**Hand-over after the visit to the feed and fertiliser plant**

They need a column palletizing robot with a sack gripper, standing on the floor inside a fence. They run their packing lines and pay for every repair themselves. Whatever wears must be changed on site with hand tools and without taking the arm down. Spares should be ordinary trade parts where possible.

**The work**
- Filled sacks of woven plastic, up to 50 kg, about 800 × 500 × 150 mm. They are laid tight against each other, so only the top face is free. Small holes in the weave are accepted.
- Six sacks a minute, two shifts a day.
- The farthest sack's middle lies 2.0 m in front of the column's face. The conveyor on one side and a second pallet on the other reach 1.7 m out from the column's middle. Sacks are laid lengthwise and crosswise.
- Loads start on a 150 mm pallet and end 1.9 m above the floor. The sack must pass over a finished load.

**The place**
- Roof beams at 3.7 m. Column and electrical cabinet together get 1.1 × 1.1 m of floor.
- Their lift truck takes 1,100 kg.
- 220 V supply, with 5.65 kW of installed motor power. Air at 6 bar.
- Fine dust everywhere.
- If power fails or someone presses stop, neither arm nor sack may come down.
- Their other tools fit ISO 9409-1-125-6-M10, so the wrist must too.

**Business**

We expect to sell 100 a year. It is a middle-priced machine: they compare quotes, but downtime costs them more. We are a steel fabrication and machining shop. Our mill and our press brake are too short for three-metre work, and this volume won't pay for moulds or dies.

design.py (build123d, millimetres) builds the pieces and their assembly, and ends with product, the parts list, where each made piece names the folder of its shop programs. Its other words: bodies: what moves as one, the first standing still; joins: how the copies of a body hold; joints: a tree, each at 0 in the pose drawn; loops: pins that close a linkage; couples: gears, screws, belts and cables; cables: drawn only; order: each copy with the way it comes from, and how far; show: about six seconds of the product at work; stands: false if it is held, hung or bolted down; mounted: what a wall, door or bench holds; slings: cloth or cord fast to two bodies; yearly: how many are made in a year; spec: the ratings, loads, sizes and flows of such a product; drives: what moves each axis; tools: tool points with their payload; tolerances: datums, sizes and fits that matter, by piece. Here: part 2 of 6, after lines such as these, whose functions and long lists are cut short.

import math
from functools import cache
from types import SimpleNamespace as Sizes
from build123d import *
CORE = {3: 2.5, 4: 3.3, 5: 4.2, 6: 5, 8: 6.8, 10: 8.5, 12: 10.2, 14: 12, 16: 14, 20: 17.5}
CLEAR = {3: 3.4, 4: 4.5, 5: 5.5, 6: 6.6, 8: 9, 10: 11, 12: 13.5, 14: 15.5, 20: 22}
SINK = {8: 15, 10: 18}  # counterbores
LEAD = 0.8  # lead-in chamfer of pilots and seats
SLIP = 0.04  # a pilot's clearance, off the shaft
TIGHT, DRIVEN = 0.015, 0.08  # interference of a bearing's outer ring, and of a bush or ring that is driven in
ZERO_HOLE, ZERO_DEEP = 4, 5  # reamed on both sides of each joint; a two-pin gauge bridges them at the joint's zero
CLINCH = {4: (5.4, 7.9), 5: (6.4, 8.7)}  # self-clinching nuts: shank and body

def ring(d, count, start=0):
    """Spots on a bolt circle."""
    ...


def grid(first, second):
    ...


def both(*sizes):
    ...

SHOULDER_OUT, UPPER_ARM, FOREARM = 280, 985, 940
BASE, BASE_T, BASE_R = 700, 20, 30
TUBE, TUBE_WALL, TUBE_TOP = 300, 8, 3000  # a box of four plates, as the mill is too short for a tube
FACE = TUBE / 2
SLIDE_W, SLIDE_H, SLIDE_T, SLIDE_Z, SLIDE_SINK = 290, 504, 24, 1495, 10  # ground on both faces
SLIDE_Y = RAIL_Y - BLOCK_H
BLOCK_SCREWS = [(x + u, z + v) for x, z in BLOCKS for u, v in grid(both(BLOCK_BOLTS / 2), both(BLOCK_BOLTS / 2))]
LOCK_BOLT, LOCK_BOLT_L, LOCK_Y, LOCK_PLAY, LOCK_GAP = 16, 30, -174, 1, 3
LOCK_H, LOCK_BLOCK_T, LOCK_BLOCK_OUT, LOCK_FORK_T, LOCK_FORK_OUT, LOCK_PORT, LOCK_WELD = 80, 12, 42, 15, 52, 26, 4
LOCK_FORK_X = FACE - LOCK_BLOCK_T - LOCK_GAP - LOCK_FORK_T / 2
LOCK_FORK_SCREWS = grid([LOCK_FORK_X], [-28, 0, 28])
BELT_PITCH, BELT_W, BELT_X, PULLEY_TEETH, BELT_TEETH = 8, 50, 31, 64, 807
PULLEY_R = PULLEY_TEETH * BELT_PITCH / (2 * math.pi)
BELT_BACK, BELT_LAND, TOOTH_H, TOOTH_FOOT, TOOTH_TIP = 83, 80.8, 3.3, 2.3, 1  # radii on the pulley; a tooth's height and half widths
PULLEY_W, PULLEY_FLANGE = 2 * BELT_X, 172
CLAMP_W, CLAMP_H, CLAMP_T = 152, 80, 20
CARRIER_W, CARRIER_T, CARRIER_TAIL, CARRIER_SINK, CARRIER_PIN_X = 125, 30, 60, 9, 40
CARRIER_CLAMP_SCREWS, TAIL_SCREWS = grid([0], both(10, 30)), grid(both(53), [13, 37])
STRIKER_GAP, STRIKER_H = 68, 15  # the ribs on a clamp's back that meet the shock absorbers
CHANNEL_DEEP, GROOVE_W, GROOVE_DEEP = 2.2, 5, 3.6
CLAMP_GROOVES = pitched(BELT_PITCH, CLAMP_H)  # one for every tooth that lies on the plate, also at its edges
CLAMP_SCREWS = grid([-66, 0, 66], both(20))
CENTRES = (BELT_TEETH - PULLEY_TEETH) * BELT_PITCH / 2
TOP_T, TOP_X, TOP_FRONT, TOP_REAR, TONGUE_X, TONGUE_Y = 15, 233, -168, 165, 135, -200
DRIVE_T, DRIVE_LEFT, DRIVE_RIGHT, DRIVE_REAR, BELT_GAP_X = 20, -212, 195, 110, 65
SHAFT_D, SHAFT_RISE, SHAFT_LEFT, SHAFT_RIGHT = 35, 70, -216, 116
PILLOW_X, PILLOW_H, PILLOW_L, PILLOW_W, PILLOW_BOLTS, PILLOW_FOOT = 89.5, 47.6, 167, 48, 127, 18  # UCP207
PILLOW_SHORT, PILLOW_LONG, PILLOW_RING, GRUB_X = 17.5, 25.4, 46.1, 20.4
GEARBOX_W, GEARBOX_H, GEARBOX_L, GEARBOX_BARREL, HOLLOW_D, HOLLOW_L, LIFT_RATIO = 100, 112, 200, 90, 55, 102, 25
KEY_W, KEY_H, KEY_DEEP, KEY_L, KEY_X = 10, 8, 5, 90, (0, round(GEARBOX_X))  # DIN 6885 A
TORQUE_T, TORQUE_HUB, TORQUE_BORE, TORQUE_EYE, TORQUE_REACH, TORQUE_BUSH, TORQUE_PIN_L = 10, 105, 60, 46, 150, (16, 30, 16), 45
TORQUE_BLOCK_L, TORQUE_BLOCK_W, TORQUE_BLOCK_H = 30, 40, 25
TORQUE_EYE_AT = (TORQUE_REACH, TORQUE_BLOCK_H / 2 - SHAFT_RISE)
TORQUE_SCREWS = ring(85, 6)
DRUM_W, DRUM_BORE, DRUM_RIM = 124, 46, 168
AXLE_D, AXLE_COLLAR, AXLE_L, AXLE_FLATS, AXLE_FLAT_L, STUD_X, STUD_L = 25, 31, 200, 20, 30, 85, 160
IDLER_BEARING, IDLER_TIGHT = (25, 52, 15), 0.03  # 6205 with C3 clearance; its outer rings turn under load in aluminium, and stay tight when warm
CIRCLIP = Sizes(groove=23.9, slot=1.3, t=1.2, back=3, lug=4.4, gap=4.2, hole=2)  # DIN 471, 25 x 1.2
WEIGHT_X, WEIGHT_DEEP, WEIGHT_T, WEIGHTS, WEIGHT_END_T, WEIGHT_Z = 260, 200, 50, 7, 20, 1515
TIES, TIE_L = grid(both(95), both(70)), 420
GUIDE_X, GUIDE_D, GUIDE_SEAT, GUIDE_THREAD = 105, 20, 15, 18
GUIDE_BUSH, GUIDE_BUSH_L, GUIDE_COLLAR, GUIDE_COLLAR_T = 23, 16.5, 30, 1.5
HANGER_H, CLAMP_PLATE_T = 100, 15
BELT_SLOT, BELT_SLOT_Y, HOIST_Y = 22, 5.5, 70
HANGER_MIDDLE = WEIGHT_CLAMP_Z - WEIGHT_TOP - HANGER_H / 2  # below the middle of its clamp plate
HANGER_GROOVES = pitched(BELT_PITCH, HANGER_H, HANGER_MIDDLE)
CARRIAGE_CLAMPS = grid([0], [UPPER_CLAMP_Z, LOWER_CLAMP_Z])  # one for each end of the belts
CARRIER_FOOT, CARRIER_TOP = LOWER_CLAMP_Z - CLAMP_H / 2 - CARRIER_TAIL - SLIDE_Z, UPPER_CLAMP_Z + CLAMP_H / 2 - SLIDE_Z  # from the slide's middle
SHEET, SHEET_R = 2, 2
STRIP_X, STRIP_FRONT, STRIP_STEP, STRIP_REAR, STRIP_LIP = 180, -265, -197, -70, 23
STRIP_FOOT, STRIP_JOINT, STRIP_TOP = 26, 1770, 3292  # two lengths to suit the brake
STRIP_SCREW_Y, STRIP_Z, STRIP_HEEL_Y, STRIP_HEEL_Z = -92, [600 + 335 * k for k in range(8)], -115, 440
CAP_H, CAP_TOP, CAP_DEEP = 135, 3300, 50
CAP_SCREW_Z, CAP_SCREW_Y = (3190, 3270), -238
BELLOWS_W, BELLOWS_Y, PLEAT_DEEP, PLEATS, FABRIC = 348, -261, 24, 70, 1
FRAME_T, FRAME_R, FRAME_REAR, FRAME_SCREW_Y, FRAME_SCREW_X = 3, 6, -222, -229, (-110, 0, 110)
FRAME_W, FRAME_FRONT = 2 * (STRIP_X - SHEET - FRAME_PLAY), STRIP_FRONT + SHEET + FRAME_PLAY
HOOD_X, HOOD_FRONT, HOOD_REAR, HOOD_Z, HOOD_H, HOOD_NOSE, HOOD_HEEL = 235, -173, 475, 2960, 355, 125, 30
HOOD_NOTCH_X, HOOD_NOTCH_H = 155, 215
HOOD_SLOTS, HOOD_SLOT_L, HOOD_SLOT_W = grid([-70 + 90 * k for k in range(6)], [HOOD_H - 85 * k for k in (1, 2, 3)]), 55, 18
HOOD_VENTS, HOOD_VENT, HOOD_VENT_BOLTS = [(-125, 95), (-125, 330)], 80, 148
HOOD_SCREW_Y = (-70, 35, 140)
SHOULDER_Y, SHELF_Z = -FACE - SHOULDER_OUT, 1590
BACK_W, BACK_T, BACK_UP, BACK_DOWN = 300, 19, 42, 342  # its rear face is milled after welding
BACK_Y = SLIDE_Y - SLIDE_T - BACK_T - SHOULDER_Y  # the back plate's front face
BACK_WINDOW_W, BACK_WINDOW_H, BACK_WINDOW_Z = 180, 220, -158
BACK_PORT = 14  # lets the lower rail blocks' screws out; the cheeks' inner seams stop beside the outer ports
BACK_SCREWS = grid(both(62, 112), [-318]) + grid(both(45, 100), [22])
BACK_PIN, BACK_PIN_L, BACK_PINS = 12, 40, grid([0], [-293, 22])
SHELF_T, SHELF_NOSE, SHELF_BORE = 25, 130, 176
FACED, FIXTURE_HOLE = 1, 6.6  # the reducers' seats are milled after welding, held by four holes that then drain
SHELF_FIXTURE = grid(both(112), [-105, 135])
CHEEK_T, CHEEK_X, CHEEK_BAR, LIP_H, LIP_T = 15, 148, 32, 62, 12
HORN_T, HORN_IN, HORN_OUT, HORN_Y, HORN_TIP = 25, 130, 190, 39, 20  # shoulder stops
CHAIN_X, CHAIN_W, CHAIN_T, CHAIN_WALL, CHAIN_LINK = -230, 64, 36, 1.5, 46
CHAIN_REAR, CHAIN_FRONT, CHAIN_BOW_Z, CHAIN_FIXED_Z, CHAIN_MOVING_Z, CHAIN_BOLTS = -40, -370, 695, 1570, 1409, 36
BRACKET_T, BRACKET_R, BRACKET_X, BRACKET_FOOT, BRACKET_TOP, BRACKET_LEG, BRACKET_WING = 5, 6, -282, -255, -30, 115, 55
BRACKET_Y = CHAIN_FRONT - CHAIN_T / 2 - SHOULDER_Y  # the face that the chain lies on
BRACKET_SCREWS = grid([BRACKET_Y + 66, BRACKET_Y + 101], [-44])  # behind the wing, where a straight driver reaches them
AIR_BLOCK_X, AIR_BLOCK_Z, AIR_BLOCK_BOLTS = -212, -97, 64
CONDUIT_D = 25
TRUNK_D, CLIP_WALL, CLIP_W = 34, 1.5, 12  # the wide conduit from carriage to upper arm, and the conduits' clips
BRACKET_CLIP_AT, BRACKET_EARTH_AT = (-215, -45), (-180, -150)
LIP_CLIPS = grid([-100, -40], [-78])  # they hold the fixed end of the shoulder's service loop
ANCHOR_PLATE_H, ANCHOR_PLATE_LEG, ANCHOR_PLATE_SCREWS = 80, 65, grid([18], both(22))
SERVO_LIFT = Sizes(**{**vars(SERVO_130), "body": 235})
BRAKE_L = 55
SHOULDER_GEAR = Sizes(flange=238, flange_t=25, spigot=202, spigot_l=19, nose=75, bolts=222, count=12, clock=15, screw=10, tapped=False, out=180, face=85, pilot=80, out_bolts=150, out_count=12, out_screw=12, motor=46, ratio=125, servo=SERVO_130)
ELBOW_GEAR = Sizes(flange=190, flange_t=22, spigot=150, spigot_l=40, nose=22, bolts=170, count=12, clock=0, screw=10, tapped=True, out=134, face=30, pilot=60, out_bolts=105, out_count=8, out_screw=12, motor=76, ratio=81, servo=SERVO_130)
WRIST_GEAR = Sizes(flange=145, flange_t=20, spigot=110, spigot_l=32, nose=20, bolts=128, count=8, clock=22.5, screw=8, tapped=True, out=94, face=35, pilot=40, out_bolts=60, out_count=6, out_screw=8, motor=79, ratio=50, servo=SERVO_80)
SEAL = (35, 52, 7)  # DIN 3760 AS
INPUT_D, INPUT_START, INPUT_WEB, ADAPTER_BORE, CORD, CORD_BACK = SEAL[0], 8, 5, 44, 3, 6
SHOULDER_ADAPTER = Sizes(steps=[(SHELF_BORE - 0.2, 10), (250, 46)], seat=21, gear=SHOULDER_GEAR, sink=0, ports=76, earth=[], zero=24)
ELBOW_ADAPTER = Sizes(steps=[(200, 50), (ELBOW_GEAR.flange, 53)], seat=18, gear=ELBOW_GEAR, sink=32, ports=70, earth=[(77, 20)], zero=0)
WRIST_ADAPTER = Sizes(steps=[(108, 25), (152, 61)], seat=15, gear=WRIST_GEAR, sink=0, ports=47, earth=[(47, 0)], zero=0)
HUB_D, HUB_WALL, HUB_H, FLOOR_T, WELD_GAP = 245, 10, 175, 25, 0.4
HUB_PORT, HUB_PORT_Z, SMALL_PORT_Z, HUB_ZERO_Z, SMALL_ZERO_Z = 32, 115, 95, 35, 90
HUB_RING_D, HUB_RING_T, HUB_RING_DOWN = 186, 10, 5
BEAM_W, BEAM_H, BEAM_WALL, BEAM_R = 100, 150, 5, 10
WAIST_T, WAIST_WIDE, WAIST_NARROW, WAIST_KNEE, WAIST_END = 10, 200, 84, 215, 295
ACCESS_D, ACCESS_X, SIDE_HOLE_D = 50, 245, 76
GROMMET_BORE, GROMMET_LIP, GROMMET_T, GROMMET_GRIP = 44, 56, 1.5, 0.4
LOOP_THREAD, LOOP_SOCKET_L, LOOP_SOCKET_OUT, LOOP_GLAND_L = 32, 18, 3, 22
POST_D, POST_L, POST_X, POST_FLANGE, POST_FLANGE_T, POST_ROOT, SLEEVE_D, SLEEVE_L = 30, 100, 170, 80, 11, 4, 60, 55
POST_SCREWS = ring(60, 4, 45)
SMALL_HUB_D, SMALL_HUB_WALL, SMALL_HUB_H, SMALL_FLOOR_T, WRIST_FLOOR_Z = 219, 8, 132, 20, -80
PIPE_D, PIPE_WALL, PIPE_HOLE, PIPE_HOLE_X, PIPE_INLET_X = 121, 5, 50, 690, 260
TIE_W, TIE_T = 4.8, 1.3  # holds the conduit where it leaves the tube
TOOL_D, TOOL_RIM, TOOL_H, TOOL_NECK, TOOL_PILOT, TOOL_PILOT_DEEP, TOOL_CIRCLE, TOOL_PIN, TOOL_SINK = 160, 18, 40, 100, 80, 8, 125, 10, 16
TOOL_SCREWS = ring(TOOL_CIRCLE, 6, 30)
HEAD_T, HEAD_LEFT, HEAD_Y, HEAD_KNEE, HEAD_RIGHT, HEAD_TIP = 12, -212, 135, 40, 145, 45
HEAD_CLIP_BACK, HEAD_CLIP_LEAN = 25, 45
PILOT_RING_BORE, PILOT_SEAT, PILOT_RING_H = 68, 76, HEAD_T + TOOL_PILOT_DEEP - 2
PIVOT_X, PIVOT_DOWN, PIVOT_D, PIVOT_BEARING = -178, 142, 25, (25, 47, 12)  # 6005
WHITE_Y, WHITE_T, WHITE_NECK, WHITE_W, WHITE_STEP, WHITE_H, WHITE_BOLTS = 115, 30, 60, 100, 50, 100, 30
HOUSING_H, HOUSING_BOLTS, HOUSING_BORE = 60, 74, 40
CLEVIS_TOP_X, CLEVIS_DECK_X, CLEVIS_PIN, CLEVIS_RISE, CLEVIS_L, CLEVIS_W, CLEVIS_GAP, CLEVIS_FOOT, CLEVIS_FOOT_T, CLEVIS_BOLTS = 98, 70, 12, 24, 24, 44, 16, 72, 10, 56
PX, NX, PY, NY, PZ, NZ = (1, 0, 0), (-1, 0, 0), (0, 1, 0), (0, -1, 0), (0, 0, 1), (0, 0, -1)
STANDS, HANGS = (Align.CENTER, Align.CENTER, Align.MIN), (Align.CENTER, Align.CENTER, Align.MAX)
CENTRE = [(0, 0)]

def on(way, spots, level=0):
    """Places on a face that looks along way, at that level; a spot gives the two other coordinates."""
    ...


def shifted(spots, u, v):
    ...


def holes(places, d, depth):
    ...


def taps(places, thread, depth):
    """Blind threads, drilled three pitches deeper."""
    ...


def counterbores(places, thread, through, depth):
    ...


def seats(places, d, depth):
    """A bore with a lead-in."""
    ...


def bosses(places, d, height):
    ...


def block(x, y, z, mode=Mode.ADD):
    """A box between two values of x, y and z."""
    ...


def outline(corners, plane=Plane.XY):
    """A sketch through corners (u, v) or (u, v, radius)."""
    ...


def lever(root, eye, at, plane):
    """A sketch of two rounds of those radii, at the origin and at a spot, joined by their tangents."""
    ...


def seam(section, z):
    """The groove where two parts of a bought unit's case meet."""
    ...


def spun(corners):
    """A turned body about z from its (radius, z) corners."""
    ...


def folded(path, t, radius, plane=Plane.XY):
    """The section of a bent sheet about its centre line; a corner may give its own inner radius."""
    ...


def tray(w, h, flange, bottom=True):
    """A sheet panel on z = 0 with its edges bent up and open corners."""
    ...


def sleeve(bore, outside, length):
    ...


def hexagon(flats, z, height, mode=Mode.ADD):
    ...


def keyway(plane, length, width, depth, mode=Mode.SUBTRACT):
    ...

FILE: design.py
def keyed_bore(x0, x1):
    holes(on(PX, CENTRE, x1), SHAFT_D + 0.02, x1 - x0)
    block((x0, x1), both(KEY_W / 2 + 0.01), (0, SHAFT_D / 2 + KEY_H - KEY_DEEP + 0.3), Mode.SUBTRACT)


def make_pulley():
    teeth = [(r * math.cos(a), r * math.sin(a)) for k in range(PULLEY_TEETH)
             for r, along in ((BELT_LAND, -TOOTH_FOOT - 0.3), (BELT_LAND - TOOTH_H - 0.3, -TOOTH_TIP - 0.3), (BELT_LAND - TOOTH_H - 0.3, TOOTH_TIP + 0.3), (BELT_LAND, TOOTH_FOOT + 0.3))
             for a in [(k * BELT_PITCH + along) / PULLEY_R]]
    hub_end = PILLOW_X - PILLOW_SHORT - BELT_X
    with BuildPart() as pulley:
        extrude(outline(teeth, Plane.YZ), PULLEY_W / 2, both=True)
        bosses(on(PX, CENTRE, -PULLEY_W / 2) + on(NX, CENTRE, PULLEY_W / 2), PULLEY_FLANGE, 3)
        holes(on(PX, CENTRE, PULLEY_W / 2) + on(NX, CENTRE, -PULLEY_W / 2), 135, 22)
        bosses(on(PX, CENTRE, -PULLEY_W / 2), 60, PULLEY_W)
        bosses(on(PX, CENTRE), PILLOW_RING, hub_end)
        keyed_bore(-PULLEY_W / 2, hub_end)
    return pulley.part


def belt_point(s, r):
    """The point s along the pitch line, from the drive pulley's rear down, at the radius r."""
    bow = math.pi * PULLEY_R
    s %= 2 * (CENTRES + bow)
    if s < CENTRES:
        return r, -s
    if s < CENTRES + bow:
        return r * math.cos(a := (s - CENTRES) / PULLEY_R), -CENTRES - r * math.sin(a)
    if s < 2 * CENTRES + bow:
        return -r, s - 2 * CENTRES - bow
    return -r * math.cos(a := (s - 2 * CENTRES - bow) / PULLEY_R), r * math.sin(a)


def make_belt():
    tooth = [(-TOOTH_FOOT, BELT_LAND), (-TOOTH_TIP, BELT_LAND - TOOTH_H), (TOOTH_TIP, BELT_LAND - TOOTH_H), (TOOTH_FOOT, BELT_LAND)]
    wraps = [k for k in range(BELT_TEETH) if not -CENTRES + 120 < belt_point(k * BELT_PITCH, PULLEY_R)[1] < -120]  # teeth only near the wheels
    inside = [belt_point(k * BELT_PITCH + along, r) for k in wraps for along, r in tooth]
    with BuildSketch(Plane.YZ) as back:
        with Locations((0, -CENTRES / 2)):
            SlotCenterToCenter(CENTRES, 2 * BELT_BACK, rotation=90)
    with BuildPart() as belt:  # its ends lie in the carriage's two clamps; drawn closed between them
        extrude(Face(back.sketch.face().outer_wire(), [Wire.make_polygon([(0, y, z) for y, z in inside])]), BELT_W / 2, both=True)
    return belt.part


GEARBOX_MOTOR_TAPS = on(PY, ring(SERVO_LIFT.bolts, 4, 45), GEARBOX_L)
GEARBOX_SIDE_TAPS = on(NX, TORQUE_SCREWS, -GEARBOX_W / 2)


def make_gearbox():
    half = GEARBOX_H / 2
    with BuildPart() as case:  # bevel head, planetary barrel and motor flange
        block(both(GEARBOX_W / 2), both(half), both(half))
        chamfer(case.edges().filter_by(Axis.X), 10)
        bosses(on(PY, CENTRE, half), GEARBOX_BARREL, GEARBOX_L - half)
        block(both(SERVO_LIFT.frame / 2), (GEARBOX_L - 25, GEARBOX_L), both(SERVO_LIFT.frame / 2))
        holes(on(PX, CENTRE, GEARBOX_W / 2), HOLLOW_D + 0.1, GEARBOX_W)
        holes(on(PX, CENTRE, 35), 100, 70)
        holes(on(PY, CENTRE, GEARBOX_L), INPUT_D + 0.1, GEARBOX_L)
        holes(on(PY, CENTRE, GEARBOX_L), SERVO_LIFT.spigot, SERVO_LIFT.spigot_h + 1)
        holes(GEARBOX_SIDE_TAPS, 8, 13)
        holes(GEARBOX_MOTOR_TAPS, 8, 18)
    return case.part


def make_gearbox_output():
    with BuildPart() as hollow_shaft:
        bosses(on(PX, CENTRE, -HOLLOW_L / 2), HOLLOW_D, HOLLOW_L)
        bosses(on(PX, CENTRE, 18.5), 96, 16.4)  # crown wheel
        bosses(on(PX, CENTRE, -34.9), 66, 10)
        keyed_bore(-HOLLOW_L / 2, HOLLOW_L / 2)
    return hollow_shaft.part


def make_torque_arm():
    with BuildPart() as arm:
        extrude(lever(TORQUE_HUB / 2, TORQUE_EYE / 2, TORQUE_EYE_AT, Plane.YZ), -TORQUE_T)
        holes(on(PX, CENTRE), TORQUE_BORE, TORQUE_T)
        holes(on(PX, TORQUE_SCREWS), CLEAR[8], TORQUE_T)
        holes(on(PX, [TORQUE_EYE_AT]), TORQUE_BUSH[1], TORQUE_T)
    return arm.part


def make_torque_bush():
    bore, outside, length = TORQUE_BUSH
    with BuildPart() as bush:
        Cylinder((outside + DRIVEN) / 2, length)
        chamfer(bush.edges().filter_by(GeomType.CIRCLE), LEAD)
        Hole((bore + SLIP) / 2)
    return bush.part


def make_torque_block():
    with BuildPart() as anchor:
        block((0, TORQUE_BLOCK_L), both(TORQUE_BLOCK_W / 2), both(TORQUE_BLOCK_H / 2))
        holes(on(NX, CENTRE), TORQUE_BUSH[0], TORQUE_BLOCK_L)
    return anchor.part


def make_idler_drum():
    tread, rim, half = BELT_LAND - TOOTH_H, DRUM_RIM / 2, DRUM_W / 2
    with BuildPart() as drum:
        spun([(0, -half), (rim, -half), (rim, 3 - half), (tread, 3 - half), (tread, half - 3), (rim, half - 3), (rim, half), (0, half)])
        holes(on(PZ, CENTRE, half), DRUM_BORE, DRUM_W)
        seats(on(PZ, CENTRE, half) + on(NZ, CENTRE, -half), IDLER_BEARING[1] - IDLER_TIGHT, IDLER_BEARING[2])
    return drum.part


AXLE_SHOULDER = DRUM_W / 2 - IDLER_BEARING[2]


def make_idler_axle():
    with BuildPart() as axle:
        Cylinder(AXLE_D / 2, AXLE_L)
        chamfer(axle.edges().filter_by(GeomType.CIRCLE), LEAD)
        Cylinder(AXLE_COLLAR / 2, 2 * AXLE_SHOULDER)
        with Locations(*on(PZ, CENTRE, DRUM_W / 2), *on(NZ, CENTRE, -DRUM_W / 2)):
            add(sleeve(CIRCLIP.groove, AXLE_COLLAR, CIRCLIP.slot), mode=Mode.SUBTRACT)
        for end, side in grid((-1, 1), (-1, 1)):
            block(both(AXLE_D), (side * AXLE_FLATS / 2, side * AXLE_D), (end * (AXLE_L / 2 - AXLE_FLAT_L), end * AXLE_L), Mode.SUBTRACT)
        holes(on(PY, grid([0], both(STUD_X)), AXLE_FLATS / 2), 13, AXLE_FLATS)
    return axle.part


def belt_grip(width, length, rows, screws, middle=0):
    """A plate under z = 0 whose grooves take the HTD 8M teeth of both belts along its whole length; its screws lie about y = 0."""
    with Locations((0, middle)):
        Box(width, length, CLAMP_T, align=HANGS)
    with Locations(*grid(both(BELT_X), [middle])):
        Box(BELT_W + 1, length, CHANNEL_DEEP, align=HANGS, mode=Mode.SUBTRACT)
    with BuildSketch(Plane.YZ) as grooves:
        with Locations(*grid(rows, [0])):
            SlotOverall(2 * (CHANNEL_DEEP + GROOVE_DEEP), GROOVE_W, rotation=90)
    extrude(grooves.sketch, width, both=True, mode=Mode.SUBTRACT)
    holes(on(PZ, screws), 8, CLAMP_T)


def make_belt_clamp():
    with BuildPart() as clamp:
        belt_grip(CARRIER_W, CLAMP_H, CLAMP_GROOVES, CARRIER_CLAMP_SCREWS)
        for side in (-1, 1):
            block((side * STRIKER_GAP / 2, side * CARRIER_W / 2), both(CLAMP_H / 2), (-CLAMP_T - STRIKER_H, -CLAMP_T))
    return clamp.part


BELT_CLAMP_SCREWS = [spot for x, z in CARRIAGE_CLAMPS for spot in shifted(CARRIER_CLAMP_SCREWS, x, z - SLIDE_Z)]
CARRIER_SCREWS = shifted(TAIL_SCREWS, 0, CARRIER_FOOT)
CARRIER_PINS = grid(both(CARRIER_PIN_X), [CARRIER_TOP + BACK_PIN / 2])


def make_belt_carrier():
    with BuildPart() as carrier:  # from the middle of the slide's back
        block(both(CARRIER_W / 2), (0, CARRIER_T), (CARRIER_FOOT, CARRIER_TOP))
        counterbores(on(NY, BELT_CLAMP_SCREWS), 8, CARRIER_T, CARRIER_SINK)
        holes(on(NY, CARRIER_SCREWS), 8, CARRIER_T)
    return carrier.part


# ======== Counterweight ========
def weight_blank(t, slot, slot_y):
    with BuildSketch() as blank:
        RectangleRounded(WEIGHT_X, WEIGHT_DEEP, 12)
        with Locations((0, slot_y)):
            RectangleRounded(2 * BELT_GAP_X, slot, 9, mode=Mode.SUBTRACT)  # the belts pass here
    extrude(blank.sketch, t)
    holes(on(PZ, TIES, t), CLEAR[12], t)


def make_weight():
    with BuildPart() as weight:
        weight_blank(WEIGHT_T, 62, 0)
        holes(on(PZ, grid(both(GUIDE_X), [0]), WEIGHT_T), GUIDE_D + 5, WEIGHT_T)
    return weight.part


def make_weight_end():
    with BuildPart() as plate:
        weight_blank(WEIGHT_END_T, BELT_SLOT, BELT_SLOT_Y)
        holes(on(PZ, grid([0], both(HOIST_Y)), WEIGHT_END_T), 12, WEIGHT_END_T)  # for the hoist's eye bolts
        holes(on(PZ, grid(both(GUIDE_X), [0]), WEIGHT_END_T), GUIDE_BUSH, WEIGHT_END_T)
    return plate.part


def make_weight_hanger():
    with BuildPart() as hanger:  # y is down
        belt_grip(CLAMP_W, HANGER_H, HANGER_GROOVES, CLAMP_SCREWS, HANGER_MIDDLE)
    return hanger.part


def make_clamp_plate():
    with BuildPart() as plate:
        Box(CLAMP_W, CLAMP_H, CLAMP_PLATE_T, align=STANDS)
        holes(on(PZ, CLAMP_SCREWS, CLAMP_PLATE_T), CLEAR[8], CLAMP_PLATE_T)
    return plate.part


def make_weight_bush():
    with BuildPart() as bush:
        bore, seat, collar, end = GUIDE_D / 2 + 0.05, (GUIDE_BUSH + DRIVEN) / 2, GUIDE_COLLAR / 2, GUIDE_COLLAR_T - GUIDE_BUSH_L
        spun([(bore, end), (seat - LEAD / 2, end), (seat, end + LEAD), (seat, 0), (collar, 0), (collar, GUIDE_COLLAR_T), (bore, GUIDE_COLLAR_T)])
    return bush.part


GUIDE_L = TUBE_TOP + TOP_T - BASE_T + GUIDE_THREAD + GUIDE_SEAT


def make_weight_guide():
    with BuildPart() as rod:
        Cylinder(GUIDE_D / 2, GUIDE_L, align=STANDS)
    return rod.part


# ======== Covers ========
def strip(foot, top):
    """A bellows channel for the right side, between two heights."""
    t = SHEET / 2
    path = [(FACE + t, STRIP_REAR), (FACE + t, STRIP_STEP - t), (STRIP_X - t, STRIP_STEP - t), (STRIP_X - t, STRIP_FRONT + t), (STRIP_X - STRIP_LIP, STRIP_FRONT + t)]
    extrude(folded(path, SHEET, SHEET_R, Plane.XY.offset(foot)), top - foot)
    holes(on(PX, grid([STRIP_SCREW_Y], [z for z in STRIP_Z if foot < z < top]), FACE + SHEET), CLEAR[5], SHEET)


def mirrored(right):
    with BuildPart() as part:
        add(right)
        mirror(about=Plane.YZ, mode=Mode.REPLACE)
    return part.part


def lower_strip():
    with BuildPart() as part:
        strip(STRIP_FOOT, STRIP_JOINT)
        block((0, STRIP_X), (STRIP_HEEL_Y, 0), (0, STRIP_HEEL_Z), Mode.SUBTRACT)
    return part.part


def make_lower_right_strip():
    with BuildPart() as part:
        add(lower_strip())
        holes(on(PX, [(LOCK_Y, SLIDE_Z)], FACE + SHEET), LOCK_PORT, SHEET)  # for the lift lock
    return part.part


def make_lower_left_strip():
    return mirrored(lower_strip())


def make_upper_right_strip():
    with BuildPart() as part:
        strip(STRIP_JOINT, STRIP_TOP)
        block((0, STRIP_X), (STRIP_STEP + 20, 0), (HOOD_Z - 3, STRIP_TOP), Mode.SUBTRACT)  # clears the hood
        holes(on(PX, grid([CAP_SCREW_Y], CAP_SCREW_Z), STRIP_X), CLINCH[4][0], SHEET)
    return part.part


def make_upper_left_strip():
    return mirrored(make_upper_right_strip())


def make_top_cap():
    middle, front = CAP_TOP - CAP_H / 2, STRIP_FRONT - SHEET
    with BuildPart() as cap:  # lies on its front; y is up
        tray(2 * (STRIP_X + SHEET), CAP_H, CAP_DEEP, bottom=False)
        for way in (PX, NX):
            holes(on(way, grid([z - middle for z in CAP_SCREW_Z], [CAP_SCREW_Y - front]), way[0] * (STRIP_X + SHEET)), CLEAR[4], SHEET)
        holes(on(PY, grid(FRAME_SCREW_X, [FRAME_SCREW_Y - front]), CAP_H / 2), CLEAR[5], SHEET)
    return cap.part


def make_bellows_frame():
    with BuildPart() as frame:
        with BuildSketch():
            with Locations((0, (FRAME_REAR + FRAME_FRONT) / 2 - FRAME_SCREW_Y)):
                RectangleRounded(FRAME_W, FRAME_REAR - FRAME_FRONT, FRAME_R)
        extrude(amount=FRAME_T)
        holes(on(PZ, grid(FRAME_SCREW_X, [0]), FRAME_T), CLEAR[5], FRAME_T)
    return frame.part


LOWER_BELLOWS = (BASE_T + FRAME_T, SLIDE_Z - SLIDE_H / 2 - FRAME_T)
UPPER_BELLOWS = (SLIDE_Z + SLIDE_H / 2 + FRAME_T, CAP_TOP - SHEET - FRAME_T)


def make_bellows(ends):
    length = ends[1] - ends[0]
    folds = 2 * PLEATS
    crest = [(0 if k % 2 else PLEAT_DEEP - 2 * FABRIC, FABRIC + (length - 2 * FABRIC) * k / folds) for k in range(folds + 1)]
    with BuildPart() as bellows:
        extrude(outline(crest + [(y + 2 * FABRIC, z) for y, z in crest[::-1]], Plane.YZ), BELLOWS_W / 2, both=True)
        for z in (0, length - FABRIC):  # the end pleats lie flat on their frames
            block(both(BELLOWS_W / 2), (0, PLEAT_DEEP), (z, z + FABRIC))
    return bellows.part


def make_hood_side():
    with BuildPart() as side:
        extrude(outline([(HOOD_FRONT, 0), (HOOD_REAR, 0, HOOD_HEEL), (HOOD_REAR, HOOD_H, HOOD_HEEL), (HOOD_FRONT, HOOD_H, HOOD_NOSE)], Plane.YZ), SHEET)
        with BuildSketch(Plane.YZ):
            with Locations(*HOOD_SLOTS):
                SlotOverall(HOOD_SLOT_L, HOOD_SLOT_W, rotation=-45)
        extrude(amount=SHEET, mode=Mode.SUBTRACT)
        holes(on(NX, grid(HOOD_SCREW_Y, [TUBE_TOP + TOP_T / 2 - HOOD_Z])), CLEAR[6], SHEET)
    return side.part


def make_hood_roof():
    t = SHEET / 2
    path = [(HOOD_FRONT + t, 0), (HOOD_FRONT + t, HOOD_H - t, HOOD_NOSE - SHEET), (HOOD_REAR - t, HOOD_H - t, HOOD_HEEL - SHEET), (HOOD_REAR - t, HOOD_HEEL)]
    with BuildPart() as roof:
        extrude(folded(path, SHEET, SHEET_R, Plane.YZ), HOOD_X - SHEET, both=True)
        block(both(HOOD_NOTCH_X), (HOOD_FRONT, HOOD_FRONT + SHEET), (0, HOOD_NOTCH_H), Mode.SUBTRACT)  # for the belts
        holes(on(PZ, HOOD_VENTS, HOOD_H), HOOD_VENT, SHEET)
        holes(on(PZ, [spot for vent in HOOD_VENTS for spot in shifted(ring(HOOD_VENT_BOLTS, 4, 45), *vent)], HOOD_H), CLEAR[5], SHEET)
    return roof.part


# ======== Carriage ========
def make_slide_plate():
    with BuildPart() as plate:
        block(both(SLIDE_W / 2), (-SLIDE_T, 0), both(SLIDE_H / 2))
        counterbores(on(NY, BLOCK_SCREWS + CARRIER_SCREWS + LOCK_FORK_SCREWS, -SLIDE_T), 8, SLIDE_T, SLIDE_SINK)
        holes(on(NY, shifted(BACK_SCREWS, 0, SHELF_Z - SLIDE_Z), -SLIDE_T), 10, SLIDE_T)
        holes(on(NY, shifted(BACK_PINS, 0, SHELF_Z - SLIDE_Z) + CARRIER_PINS, -SLIDE_T), BACK_PIN, SLIDE_T)
        for way in (PZ, NZ):
            taps(on(way, grid(FRAME_SCREW_X, [FRAME_SCREW_Y - SLIDE_Y]), way[2] * SLIDE_H / 2), 5, 11)
    return plate.part


def make_lock_fork():
    with BuildPart() as fork:  # from the middle of the slide's back; open toward the column
        with BuildSketch(Plane.YZ.offset(LOCK_FORK_X)):
            with Locations((LOCK_FORK_OUT / 2, 0)):
                RectangleRounded(LOCK_FORK_OUT, LOCK_H, 3)
            with Locations((LOCK_FORK_OUT, 0)):
                SlotCenterToCenter(2 * (LOCK_FORK_OUT + SLIDE_Y - LOCK_Y + 2 * LOCK_PLAY), LOCK_BOLT + 2 * LOCK_PLAY, mode=Mode.SUBTRACT)
        extrude(amount=LOCK_FORK_T / 2, both=True)
        taps(on(NY, LOCK_FORK_SCREWS), 8, 19)
    return fork.part


def make_carriage_back():
    with BuildPart() as back:
        with BuildSketch(Plane.XZ):
            with Locations((0, (BACK_UP - BACK_DOWN) / 2)):
                RectangleRounded(BACK_W, BACK_UP + BACK_DOWN, 4)
            with Locations((0, BACK_WINDOW_Z)):
                RectangleRounded(BACK_WINDOW_W, BACK_WINDOW_H, 15, mode=Mode.SUBTRACT)
        extrude(amount=-BACK_T)
        counterbores(on(NY, BACK_SCREWS), 10, BACK_T, 11)
        holes(on(NY, BACK_PINS), BACK_PIN, BACK_T)
        holes(on(NY, [(x, z) for x, z in shifted(BLOCK_SCREWS, 0, SLIDE_Z - SHELF_Z) if z < 0]), BACK_PORT, BACK_T)  # two of these lie in the window
    return back.part


SHELF_FACED_D = SHOULDER_ADAPTER.steps[-1][0] + 2


def make_shelf():
    x = BACK_W / 2
    with BuildPart() as shelf:
        extrude(outline([(-x, -SHELF_NOSE, 12), (x, -SHELF_NOSE, 12), (x, BACK_Y), (-x, BACK_Y)]), -SHELF_T)
        holes(on(PZ, CENTRE), SHELF_FACED_D, FACED)
        seats(on(PZ, CENTRE, -FACED), SHELF_BORE, SHELF_T)
        holes(on(PZ, SHELF_FIXTURE), FIXTURE_HOLE, SHELF_T)
        holes(on(PZ, case_spots(SHOULDER_GEAR)), SHOULDER_GEAR.screw, SHELF_T)
    return shelf.part


def make_cheek():
    front, top, knee, foot = LIP_T + 3 - SHELF_NOSE, -SHELF_T, -SHELF_T - LIP_H, 6 - BACK_DOWN
    slope = (knee - foot) / (BACK_Y - 8 - front)
    strut = CHEEK_BAR * math.hypot(1, slope)  # the strut's depth, measured upright
    sill, post = top - CHEEK_BAR - 4, BACK_Y - 20
    with BuildPart() as cheek:
        extrude(outline([(front, top), (front, knee), (BACK_Y - 8, foot), (BACK_Y, foot), (BACK_Y, top)], Plane.YZ), CHEEK_T / 2, both=True)
        window = [(front + (knee + strut - sill) / slope, sill, 12), (post, knee + strut - slope * (post - front), 12), (post, sill, 12)]
        extrude(outline(window, Plane.YZ), CHEEK_T, both=True, mode=Mode.SUBTRACT)
        holes(on(NX, BRACKET_SCREWS, -CHEEK_T / 2), 8, CHEEK_T)
    return cheek.part


def make_shelf_lip():
    with BuildPart() as lip:
        block(both(CHEEK_X - 4), (0, LIP_T), (-LIP_H, 0))
        holes(on(NY, shifted(LIP_CLIPS, 0, SHELF_T)), 5, LIP_T)
    return lip.part


def make_shoulder_horn():
    with BuildPart() as horn:
        extrude(outline([(HORN_IN, HORN_Y), (HORN_OUT, HORN_Y, 5), (HORN_OUT, HORN_Y + HORN_TIP, 5), (BACK_W / 2, BACK_Y), (HORN_IN, BACK_Y)]), HORN_T)
    return horn.part


BRACKET_CHAIN_SCREWS = grid([CHAIN_X + u for u in both(CHAIN_BOLTS / 2)], [CHAIN_MOVING_Z - SHELF_Z])
AIR_BLOCK_SCREWS = grid([AIR_BLOCK_X + u for u in both(AIR_BLOCK_BOLTS / 2)], [AIR_BLOCK_Z])


def make_chain_bracket():
    t = BRACKET_T / 2
    path = [(-CHEEK_X - t, BRACKET_Y + BRACKET_LEG), (-CHEEK_X - t, BRACKET_Y - t), (BRACKET_X + t, BRACKET_Y - t), (BRACKET_X + t, BRACKET_Y + BRACKET_WING)]
    with BuildPart() as bracket:
        extrude(folded(path, BRACKET_T, BRACKET_R, Plane.XY.offset(BRACKET_FOOT)), BRACKET_TOP - BRACKET_FOOT)
        taper = [(BRACKET_Y + 22, BRACKET_FOOT), (BRACKET_Y + BRACKET_LEG, BRACKET_FOOT), (BRACKET_Y + BRACKET_LEG, BRACKET_TOP - 40)]
        extrude(outline(taper, Plane.YZ), BRACKET_X, mode=Mode.SUBTRACT)
        holes(on(PX, BRACKET_SCREWS, -CHEEK_X), CLEAR[8], BRACKET_T)
        holes(on(PY, BRACKET_CHAIN_SCREWS + [BRACKET_CLIP_AT, BRACKET_EARTH_AT], BRACKET_Y), 5, BRACKET_T)
        holes(on(PY, AIR_BLOCK_SCREWS, BRACKET_Y), 4, BRACKET_T)
    return bracket.part


CHAIN_SEAT_Y = CHAIN_REAR + CHAIN_T / 2
ANCHOR_CHAIN_SCREWS = grid([CHAIN_X + u for u in both(CHAIN_BOLTS / 2)], [0])


def make_chain_anchor():
    t = BRACKET_T / 2
    path = [(-FACE - t, CHAIN_SEAT_Y + ANCHOR_PLATE_LEG), (-FACE - t, CHAIN_SEAT_Y + t), (CHAIN_X - CHAIN_W / 2 - 4, CHAIN_SEAT_Y + t)]
    with BuildPart() as anchor:
        extrude(folded(path, BRACKET_T, BRACKET_R), ANCHOR_PLATE_H / 2, both=True)
        holes(on(PX, ANCHOR_PLATE_SCREWS, -FACE), CLEAR[8], BRACKET_T)
        holes(on(NY, ANCHOR_CHAIN_SCREWS, CHAIN_SEAT_Y), 5, BRACKET_T)
    return anchor.part


CHAIN_R = (CHAIN_REAR - CHAIN_FRONT) / 2
CHAIN_ENDS = on(PY, [(0, CHAIN_FIXED_Z - CHAIN_BOW_Z)], CHAIN_R + CHAIN_T / 2) + on(NY, [(0, CHAIN_MOVING_Z - CHAIN_BOW_Z)], -CHAIN_R - CHAIN_T / 2)


def chain_band(t):
    """The drag chain's U, t thick, about the centre of its bow."""
    fixed, moving = CHAIN_FIXED_Z - CHAIN_BOW_Z + 20, CHAIN_MOVING_Z - CHAIN_BOW_Z + 20
    with BuildSketch(Plane.YZ) as band:
        Circle(CHAIN_R + t / 2)
        Circle(CHAIN_R - t / 2, mode=Mode.SUBTRACT)
        split(bisect_by=Plane.XZ)
        with Locations((CHAIN_R, fixed / 2)):
            Rectangle(t, fixed)
        with Locations((-CHAIN_R, moving / 2)):
            Rectangle(t, moving)
    return band.sketch

def make_drag_chain():
    bow_links = round(math.pi * CHAIN_R / CHAIN_LINK)
    links = [Location((0, side * CHAIN_R, CHAIN_LINK * (k + 0.5))) for side, end in ((1, CHAIN_FIXED_Z), (-1, CHAIN_MOVING_Z)) for k in range(int((end - CHAIN_BOW_Z - 20) / CHAIN_LINK))]
    links += [Rot(-180 * (k + 0.5) / bow_links, 0, 0) * Pos(0, CHAIN_R, 0) for k in range(bow_links)]
    with BuildPart() as chain:  # its links as one band
        extrude(chain_band(CHAIN_T), CHAIN_W / 2, both=True)
        extrude(chain_band(CHAIN_T - 2 * CHAIN_WALL), CHAIN_W / 2 - CHAIN_WALL, both=True, mode=Mode.SUBTRACT)
        with Locations(*links):  # the openings between the cross bars
            Box(CHAIN_W - 24, CHAIN_T + 6, 28, mode=Mode.SUBTRACT)
        with Locations(*CHAIN_ENDS):
            with Locations((0, 0, -CHAIN_T)):
                Box(CHAIN_W - 2 * CHAIN_WALL, 40, CHAIN_T, mode=Mode.SUBTRACT)  # the end links are open for their screws
        holes([end * Pos(x, 0, 0) for end in CHAIN_ENDS for x in both(CHAIN_BOLTS / 2)], CLEAR[5], CHAIN_WALL)
    return chain.part


def make_air_block():
    with BuildPart() as manifold:
        Box(AIR_BLOCK_BOLTS + 12, 22, 16, align=STANDS)
        bosses(on(PZ, grid(both(7, 21), [0]), 16), 11, 12)  # push-in fittings
        holes(on(PZ, grid(both(AIR_BLOCK_BOLTS / 2), [0]), 16), CLEAR[4], 16)
    return manifold.part


def clip_axis(d):
    return -d / 2 - 9, 0, d / 2 + CLIP_WALL


def make_conduit_clip(d):
    x, _, z = clip_axis(d)
    with BuildPart() as clip:  # about its screw
        block((x, 6), both(CLIP_W / 2), (0, 2 * CLIP_WALL))
        bosses(on(PY, [(x, z)], -CLIP_W / 2), d + 2 * CLIP_WALL, CLIP_W)
        holes(on(PY, [(x, z)], CLIP_W / 2), d, CLIP_W)
        holes(on(PZ, CENTRE, 2 * CLIP_WALL), CLEAR[5], 2 * CLIP_WALL)
    return clip.part


# ======== Servos, reducers and their adapters; z runs from the motor to the output ========
def servo_section(s):
    """The stator's square, its corners cut back for the screws."""
    with BuildSketch() as section:
        Rectangle(s.frame, s.frame)
        with Locations(*ring(s.bolts + 2 * s.screw, 4, 45)):
            Circle(2.2 * s.screw, mode=Mode.SUBTRACT)
        Circle(s.bolts / 2 + s.screw, mode=Mode.INTERSECT)
        if s.cap_d:
            with Locations(*grid(both(s.frame / 2), both(0.17 * s.frame)), *grid(both(0.17 * s.frame), both(s.frame / 2))):
                Rectangle(5, 5, mode=Mode.SUBTRACT)  # cooling grooves
    return section.sketch


def make_servo(s):
    with BuildPart() as stator:
        with BuildSketch():
            Rectangle(s.frame, s.frame)
            Circle(s.corner / 2, mode=Mode.INTERSECT)
        extrude(amount=-s.flange)
        holes(on(PZ, ring(s.bolts, 4, 45)), CLEAR[s.screw], s.flange)
        extrude(servo_section(s).moved(Pos(0, 0, -s.flange)), s.flange - s.body)
        for z in (-s.flange - 0.15 * s.frame, 0.12 * s.frame - s.body):  # end shields
            seam(servo_section(s), z)
        bosses(on(PZ, CENTRE), s.spigot - SLIP, s.spigot_h)
        bosses(on(PX, [(0, -0.76 * s.body)], s.frame / 2 - 1), s.plug, s.plug)  # power socket
        holes(on(PZ, CENTRE, s.spigot_h), s.shaft + 0.1, s.body + s.spigot_h)
        holes(on(PZ, CENTRE, -20), s.rotor + 1, s.body - 40)
    return stator.part


def make_encoder(s):
    with BuildPart() as cap:
        if s.cap_d:
            Cylinder(s.cap_d / 2, s.cap, align=HANGS)
        else:
            extrude(servo_section(s), -s.cap)
        chamfer(cap.edges().group_by(Axis.Z)[0], 2)
        if s.cap_d:
            with PolarLocations(s.cap_d / 2, 12, 15):
                Box(3, 5, s.cap - 4, align=HANGS)  # ribs
        else:
            bosses([place for way in (PY, NY) for place in on(way, grid(both(0.28 * s.frame), [-0.7 * s.cap]), way[1] * s.frame / 2)], 5, 1)  # screw heads
        bosses(on(PX, [(0, -s.cap / 2)], s.frame / 4), 0.7 * s.plug, s.frame / 4 + 0.4 * s.plug)  # signal socket
        holes(on(PZ, CENTRE), s.shaft + 0.1, 12)
    return cap.part


def make_brake():
    with BuildPart() as brake:
        extrude(servo_section(SERVO_LIFT), -BRAKE_L)
        holes(on(PZ, CENTRE), SERVO_LIFT.shaft + 0.1, BRAKE_L)
    return brake.part


MOTOR_KEY, MOTOR_KEY_DEEP = 6, 3.5


def key_place(s):
    """The floor of the shaft's keyway."""
    return Plane((s.shaft / 2 - MOTOR_KEY_DEEP, 0, s.shaft_l - 3 - s.key_l / 2), x_dir=PZ, z_dir=PX)


def make_rotor(s, tail=10):
    with BuildPart() as rotor:
        bosses(on(NZ, CENTRE, s.shaft_l), s.shaft, s.shaft_l + s.body + tail)
        bosses(on(NZ, CENTRE, -20.1), s.rotor, s.body - 40.2)
        keyway(key_place(s).offset(MOTOR_KEY_DEEP), s.key_l, MOTOR_KEY, MOTOR_KEY_DEEP)
        holes(on(PZ, CENTRE, s.shaft_l), 6, 18)
    return rotor.part


def make_input_gear(s, length):
    with BuildPart() as gear:
        bosses(on(PZ, CENTRE, INPUT_START), INPUT_D, length - INPUT_START)
        chamfer(gear.edges().filter_by(GeomType.CIRCLE), 1.5)
        holes(on(NZ, CENTRE), s.shaft, s.shaft_l)
        block((0, s.shaft / 2 + 2.8), both(MOTOR_KEY / 2), (0, s.shaft_l), Mode.SUBTRACT)
        holes(on(PZ, CENTRE, length), CLEAR[6], length)
        if length > s.shaft_l + INPUT_WEB:
            holes(on(PZ, CENTRE, length), 11, length - s.shaft_l - INPUT_WEB)
    return gear.part


def race(g):
    """Inner and outer diameter and the width of a reducer's main bearings."""
    return g.out - 16, g.out + 2, 12


def output_spots(g):
    return ring(g.out_bolts, g.out_count, 180 / g.out_count)


def case_spots(g):
    return ring(g.bolts, g.count, g.clock)


def case_places(g):
    return on(NZ, case_spots(g))


def output_places(g):
    return on(PZ, output_spots(g), g.face)


def make_reducer_case(g):
    bore, spigot, groove, at = race(g)[1] / 2, (g.spigot - SLIP) / 2, g.spigot / 2 - 0.8 * CORD, CORD_BACK - g.spigot_l
    nose = [(spigot, g.flange_t), (spigot, g.nose)] if g.nose > g.flange_t else []
    with BuildPart() as case:
        spun([(bore, -g.spigot_l), (spigot - LEAD, -g.spigot_l), (spigot, LEAD - g.spigot_l), (spigot, at - 2), (groove, at - 2), (groove, at + 2), (spigot, at + 2), (spigot, 0),
              (g.flange / 2, 0), (g.flange / 2, g.flange_t), *nose, (bore, g.nose), (bore, g.nose - 15), (bore - 4, g.nose - 15), (bore - 4, 15 - g.spigot_l), (bore, 15 - g.spigot_l)])
        holes(case_places(g), g.screw if g.tapped else CLEAR[g.screw], g.flange_t)
    return case.part


def make_main_bearing(g):
    inner, outer, width = race(g)
    return sleeve(inner + 0.1, outer, width)


def make_reducer_output(g):
    inner, rim, rear = race(g)[0] / 2, g.out / 2, -g.spigot_l
    pilot, bore = (g.pilot - SLIP) / 2, INPUT_D / 2 + 0.5
    with BuildPart() as carrier:
        spun([(bore, rear), (rim, rear), (rim, rear + 2.95), (inner, rear + 2.95), (inner, g.nose - 2.95), (rim, g.nose - 2.95), (rim, g.face),
              (pilot, g.face), (pilot, g.face + 4), (0, g.face + 4), (0, 24), (bore, 24)])
        holes(output_places(g), g.out_screw, 24)
    return carrier.part


def grease_ports(a):
    """One to fill, one to drain."""
    return on(NZ, grid([0], both(a.ports)))


def make_adapter(a):
    g, height = a.gear, a.steps[-1][1]
    with BuildPart() as adapter:
        for d, start, end in zip([d for d, _ in a.steps], [0] + [z for _, z in a.steps], [z for _, z in a.steps]):
            bosses(on(PZ, CENTRE, start), d, end - start)
        chamfer(adapter.edges().filter_by(GeomType.CIRCLE).sort_by(Axis.Z)[0], LEAD)
        holes(on(PZ, CENTRE, height), ADAPTER_BORE, height)
        seats(on(PZ, CENTRE, height), g.spigot, a.seat)
        seats(on(PZ, CENTRE, height - a.seat), SEAL[1], SEAL[2] + 0.5)
        seats(on(NZ, CENTRE), g.servo.spigot, g.servo.spigot_h + 1)
        taps(on(NZ, ring(g.servo.bolts, 4, 45)), g.servo.screw, 2 * g.servo.screw)
        holes(on(PZ, case_spots(g), height), CLEAR[g.screw], height)
        holes(grease_ports(a), CORE[6], height)
        holes(grease_ports(a), 6, 9)
        if a.earth:
            taps(on(NZ, a.earth), 5, 11)
        if a.zero:
            holes(on(PY, [(0, a.zero)], a.steps[-1][0] / 2), ZERO_HOLE, ZERO_DEEP)
        if a.sink:
            holes(on(NZ, case_spots(g)), SINK[g.screw], a.sink)
    return adapter.part


def make_shoulder_adapter():
    return make_adapter(SHOULDER_ADAPTER)


def make_elbow_adapter():
    return make_adapter(ELBOW_ADAPTER)


def make_wrist_adapter():
    return make_adapter(WRIST_ADAPTER)


# ======== Upper arm ========
HUB_BORE = HUB_D - 2 * HUB_WALL
BEAM_START = math.sqrt((HUB_D / 2) ** 2 - (BEAM_W / 2 - BEAM_WALL) ** 2)  # the side walls end on the hubs
BEAM_HOLES = grid([ACCESS_X, UPPER_ARM - ACCESS_X], [0])


def hub(bore, outside, height, port_z, zero_way, zero_z):
    with BuildPart() as part:
        add(sleeve(bore, outside, height))
        holes(on(PX, [(0, port_z)], outside / 2), HUB_PORT, outside / 4)  # cable way
        holes(on(zero_way, [(0, zero_z)], zero_way[1] * outside / 2), ZERO_HOLE, ZERO_DEEP)
    return part.part


def make_arm_hub():
    return hub(HUB_BORE, HUB_D, HUB_H, HUB_PORT_Z, PY, HUB_ZERO_Z)


def make_hub_ring():
    return sleeve(HUB_RING_D, HUB_BORE - WELD_GAP, HUB_RING_T)


def make_floor(d, t, seat, bore, spots, screw, adapter=None):
    """The plate welded into a hub; z = 0 is its milled seat on the reducer, and a motor's adapter has a milled seat on its back."""
    with BuildPart() as floor:
        bosses(on(PZ, CENTRE, -FACED), d - WELD_GAP, t)
        holes(on(NZ, CENTRE, -FACED), seat + 2, FACED)
        if adapter:
            holes(on(PZ, CENTRE, t - FACED), adapter.steps[-1][0] + 2, FACED)
        holes(on(NZ, ring((seat + d) // 2, 4, 45), -FACED), FIXTURE_HOLE, t)
        seats(on(NZ, CENTRE), bore, t)
        holes(on(NZ, spots), CLEAR[screw], t)
    return floor.part


def make_shoulder_floor():
    return make_floor(HUB_BORE, FLOOR_T, SHOULDER_GEAR.out, SHOULDER_GEAR.pilot, output_spots(SHOULDER_GEAR), SHOULDER_GEAR.out_screw)


def make_elbow_floor():
    return make_floor(HUB_BORE, FLOOR_T, ELBOW_GEAR.flange, ELBOW_GEAR.spigot, case_spots(ELBOW_GEAR), ELBOW_GEAR.screw, ELBOW_ADAPTER)


def make_beam():
    with BuildPart() as beam:
        with BuildSketch(Plane.YZ.offset(BEAM_START)):
            RectangleRounded(BEAM_W, BEAM_H, BEAM_R)
            RectangleRounded(BEAM_W - 2 * BEAM_WALL, BEAM_H - 2 * BEAM_WALL, BEAM_R - BEAM_WALL, mode=Mode.SUBTRACT)
        extrude(amount=UPPER_ARM - 2 * BEAM_START)
        holes(on(PZ, grid([0, UPPER_ARM], [0]), BEAM_H / 2), HUB_D, BEAM_H)
        holes(on(PZ, BEAM_HOLES, BEAM_H / 2), ACCESS_D, BEAM_H)
        holes(on(PY, BEAM_HOLES[1:], BEAM_W / 2), SIDE_HOLE_D, BEAM_WALL)
    return beam.part


def make_waist_plate():
    half = [(math.sqrt(HUB_D ** 2 - WAIST_WIDE ** 2) / 2 - 3, WAIST_WIDE / 2 - 3), (math.sqrt(HUB_D ** 2 - WAIST_WIDE ** 2) / 2 + 4, WAIST_WIDE / 2), (WAIST_KNEE, WAIST_NARROW / 2 + 4, 150), (WAIST_END, WAIST_NARROW / 2)]
    with BuildPart() as plate:
        extrude(outline(half + [(x, -y, *r) for x, y, *r in half[::-1]]), WAIST_T)
        holes(on(PZ, CENTRE, WAIST_T), HUB_D, WAIST_T)
        holes(on(PZ, BEAM_HOLES[:1], WAIST_T), ACCESS_D, WAIST_T)
    return plate.part


def make_lower_waist_plate():
    with BuildPart() as plate:
        add(make_waist_plate())
        holes(on(NZ, shifted(POST_SCREWS, POST_X, 0)), 10, WAIST_T)
    return plate.part


def make_beam_grommet(passage):
    bore, seat, lip, deep = passage / 2, (ACCESS_D + GROMMET_GRIP) / 2, GROMMET_LIP / 2, WAIST_T + BEAM_WALL
    with BuildPart() as grommet:
        spun([(bore, -deep), (seat - LEAD, -deep), (seat, LEAD - deep), (seat, 0), (lip, 0), (lip, GROMMET_T), (bore, GROMMET_T)])
    return grommet.part


def make_loop_socket():
    with BuildPart() as socket:  # under z = 0
        Cylinder((ACCESS_D - WELD_GAP) / 2, LOOP_SOCKET_L, align=HANGS)
        Hole(LOOP_THREAD / 2)
    return socket.part


def make_loop_gland():
    with BuildPart() as gland:
        add(make_panel_part(LOOP_THREAD, [(18, 0), (18, LOOP_GLAND_L - 3), (16, LOOP_GLAND_L)], 10, CONDUIT_D))
        hexagon(36, 0, 7)
        Hole(CONDUIT_D / 2)
    return gland.part


def make_stop_post():
    r, flange = POST_D / 2, POST_FLANGE / 2
    with BuildPart() as post:
        spun([(0, -POST_L), (r - LEAD, -POST_L), (r, LEAD - POST_L), (r, -POST_FLANGE_T - 3 * POST_ROOT), (r + POST_ROOT, -POST_FLANGE_T), (flange, -POST_FLANGE_T), (flange, 0), (0, 0)])
        holes(on(NZ, POST_SCREWS, -POST_FLANGE_T), CLEAR[10], POST_FLANGE_T)
    return post.part


# ======== Forearm ========
SMALL_HUB_BORE = SMALL_HUB_D - 2 * SMALL_HUB_WALL
PIPE_START = math.sqrt((SMALL_HUB_D / 2) ** 2 - (PIPE_D / 2 - PIPE_WALL) ** 2)


def make_forearm_hub():
    return hub(SMALL_HUB_BORE, SMALL_HUB_D, SMALL_HUB_H, SMALL_PORT_Z, NY, SMALL_ZERO_Z)


def make_forearm_floor():
    return make_floor(SMALL_HUB_BORE, SMALL_FLOOR_T, ELBOW_GEAR.out, ELBOW_GEAR.pilot, output_spots(ELBOW_GEAR), ELBOW_GEAR.out_screw)


def make_wrist_floor():
    return make_floor(SMALL_HUB_BORE, SMALL_FLOOR_T, WRIST_GEAR.flange, WRIST_GEAR.spigot, case_spots(WRIST_GEAR), WRIST_GEAR.screw, WRIST_ADAPTER)


def make_forearm_tube():
    with BuildPart() as tube:
        with BuildSketch(Plane.YZ.offset(PIPE_START)):
            Circle(PIPE_D / 2)
            Circle(PIPE_D / 2 - PIPE_WALL, mode=Mode.SUBTRACT)
        extrude(amount=FOREARM - 2 * PIPE_START)
        holes(on(PZ, grid([0, FOREARM], [0]), PIPE_D / 2), SMALL_HUB_D, PIPE_D)
        holes(on(PZ, [(PIPE_HOLE_X - 70, 0)], PIPE_D / 2) + on(NY, [(PIPE_HOLE_X, 0)], -PIPE_D / 2) + on(PY, [(PIPE_INLET_X, 0)], PIPE_D / 2), PIPE_HOLE, 20)
    return tube.part


def make_forearm_grommet():
    with BuildPart() as grommet:  # about the tube's axis, whose curve it follows
        Cylinder(GROMMET_LIP / 2, PIPE_D, align=STANDS)
        Cylinder(PIPE_D / 2, PIPE_D, rotation=(0, 90, 0), mode=Mode.SUBTRACT)
        Cylinder((PIPE_HOLE + GROMMET_GRIP) / 2, PIPE_D, align=STANDS)
        Cylinder(PIPE_D / 2 - PIPE_WALL, PIPE_D, rotation=(0, 90, 0), mode=Mode.SUBTRACT)
        Cylinder(PIPE_D / 2 + GROMMET_T, PIPE_D, rotation=(0, 90, 0), mode=Mode.INTERSECT)
        holes(on(PZ, CENTRE, PIPE_D), GROMMET_BORE, PIPE_D)
    return grommet.part


def make_cable_tie():
    inner = (PIPE_D + GROMMET_T) / 2
    with BuildPart() as tie:  # round the tube and over the grommet's lip
        bosses(on(PX, CENTRE, -TIE_W / 2), 2 * (inner + TIE_T), TIE_W)
        holes(on(PX, CENTRE, TIE_W / 2), 2 * inner, TIE_W)
        block(both(TIE_W / 2 + 1.5), (inner + 0.5, inner + 6), both(4))  # its head
    return tie.part


def make_tool_flange():
    with BuildPart() as flange:  # ISO 9409-1-125-6-M10
        Cylinder(TOOL_D / 2, TOOL_RIM, align=STANDS)
        chamfer(flange.edges().filter_by(GeomType.CIRCLE), LEAD)
        Cylinder(TOOL_NECK / 2, TOOL_H, align=STANDS)
        seats(on(NZ, CENTRE), TOOL_PILOT, TOOL_PILOT_DEEP)
        seats(on(PZ, CENTRE, TOOL_H), WRIST_GEAR.pilot, TOOL_H)
        counterbores(on(NZ, output_spots(WRIST_GEAR)), WRIST_GEAR.out_screw, TOOL_H, TOOL_SINK)
        holes(on(NZ, TOOL_SCREWS), 10, TOOL_RIM)
        holes(on(NZ, [(TOOL_CIRCLE / 2, 0)]), TOOL_PIN, TOOL_RIM)
        holes(on(PY, [(0, TOOL_RIM / 2)], TOOL_D / 2), ZERO_HOLE, ZERO_DEEP)
    return flange.part


# ======== Gripper ========
WHITE_SCREWS = grid([PIVOT_X + u for u in both(WHITE_BOLTS / 2)], both(WHITE_Y))
CLEVIS_SCREWS = grid([0], both(CLEVIS_BOLTS / 2))
HEAD_SLANT = Vector(HEAD_KNEE - HEAD_RIGHT, HEAD_Y - HEAD_TIP).normalized()
HEAD_CLIP = Location(Plane(Vector(HEAD_RIGHT, HEAD_TIP, -HEAD_T / 2) + HEAD_SLANT * HEAD_CLIP_BACK, x_dir=HEAD_SLANT, z_dir=HEAD_SLANT.cross(Vector(PZ)))) * Rot(0, 0, 180 - HEAD_CLIP_LEAN)


def make_gripper_plate():
    half = [(HEAD_RIGHT, HEAD_TIP, 8), (HEAD_KNEE, HEAD_Y, 8), (HEAD_LEFT, HEAD_Y, 4), (HEAD_LEFT, 30, 6), (HEAD_LEFT + 35, 30, 12)]  # notched for the guide rod
    with BuildPart() as plate:
        extrude(outline(half + [(x, -y, r) for x, y, r in half[::-1]]), -HEAD_T)
        seats(on(PZ, CENTRE), PILOT_SEAT, HEAD_T)
        holes(on(PZ, TOOL_SCREWS), CLEAR[10], HEAD_T)
        holes(on(PZ, [(TOOL_CIRCLE / 2, 0)]), TOOL_PIN, HEAD_T)
        holes(on(PZ, WHITE_SCREWS), CLEAR[8], HEAD_T)
        holes(on(PZ, shifted(CLEVIS_SCREWS, CLEVIS_TOP_X, 0)), CLEAR[6], HEAD_T)
        taps([HEAD_CLIP], 5, 11)
    return plate.part


def make_pilot_ring():
    with BuildPart() as part:  # pressed into the gripper's plate, it slips into the flange
        r, tight, slip = PILOT_RING_BORE / 2, (PILOT_SEAT + DRIVEN) / 2, (TOOL_PILOT - SLIP) / 2
        spun([(r, 0), (tight - LEAD, 0), (tight, LEAD), (tight, HEAD_T), (slip, HEAD_T), (slip, PILOT_RING_H - LEAD), (slip - LEAD, PILOT_RING_H), (r, PILOT_RING_H)])
    return part.part


def make_white_block():
    neck, w = WHITE_NECK / 2, WHITE_W / 2
    half = [(neck, 0), (neck, -WHITE_STEP, 7), (w, -WHITE_STEP, 2), (w, -WHITE_H)]
    with BuildPart() as part:
        extrude(outline(half + [(-x, *rest) for x, *rest in half[::-1]], Plane.XZ), WHITE_T / 2, both=True)
        taps(on(PZ, grid(both(WHITE_BOLTS / 2), [0])), 8, 20)
        taps(on(NZ, grid(both(HOUSING_BOLTS / 2), [0]), -WHITE_H), 8, 20)
    return part.part
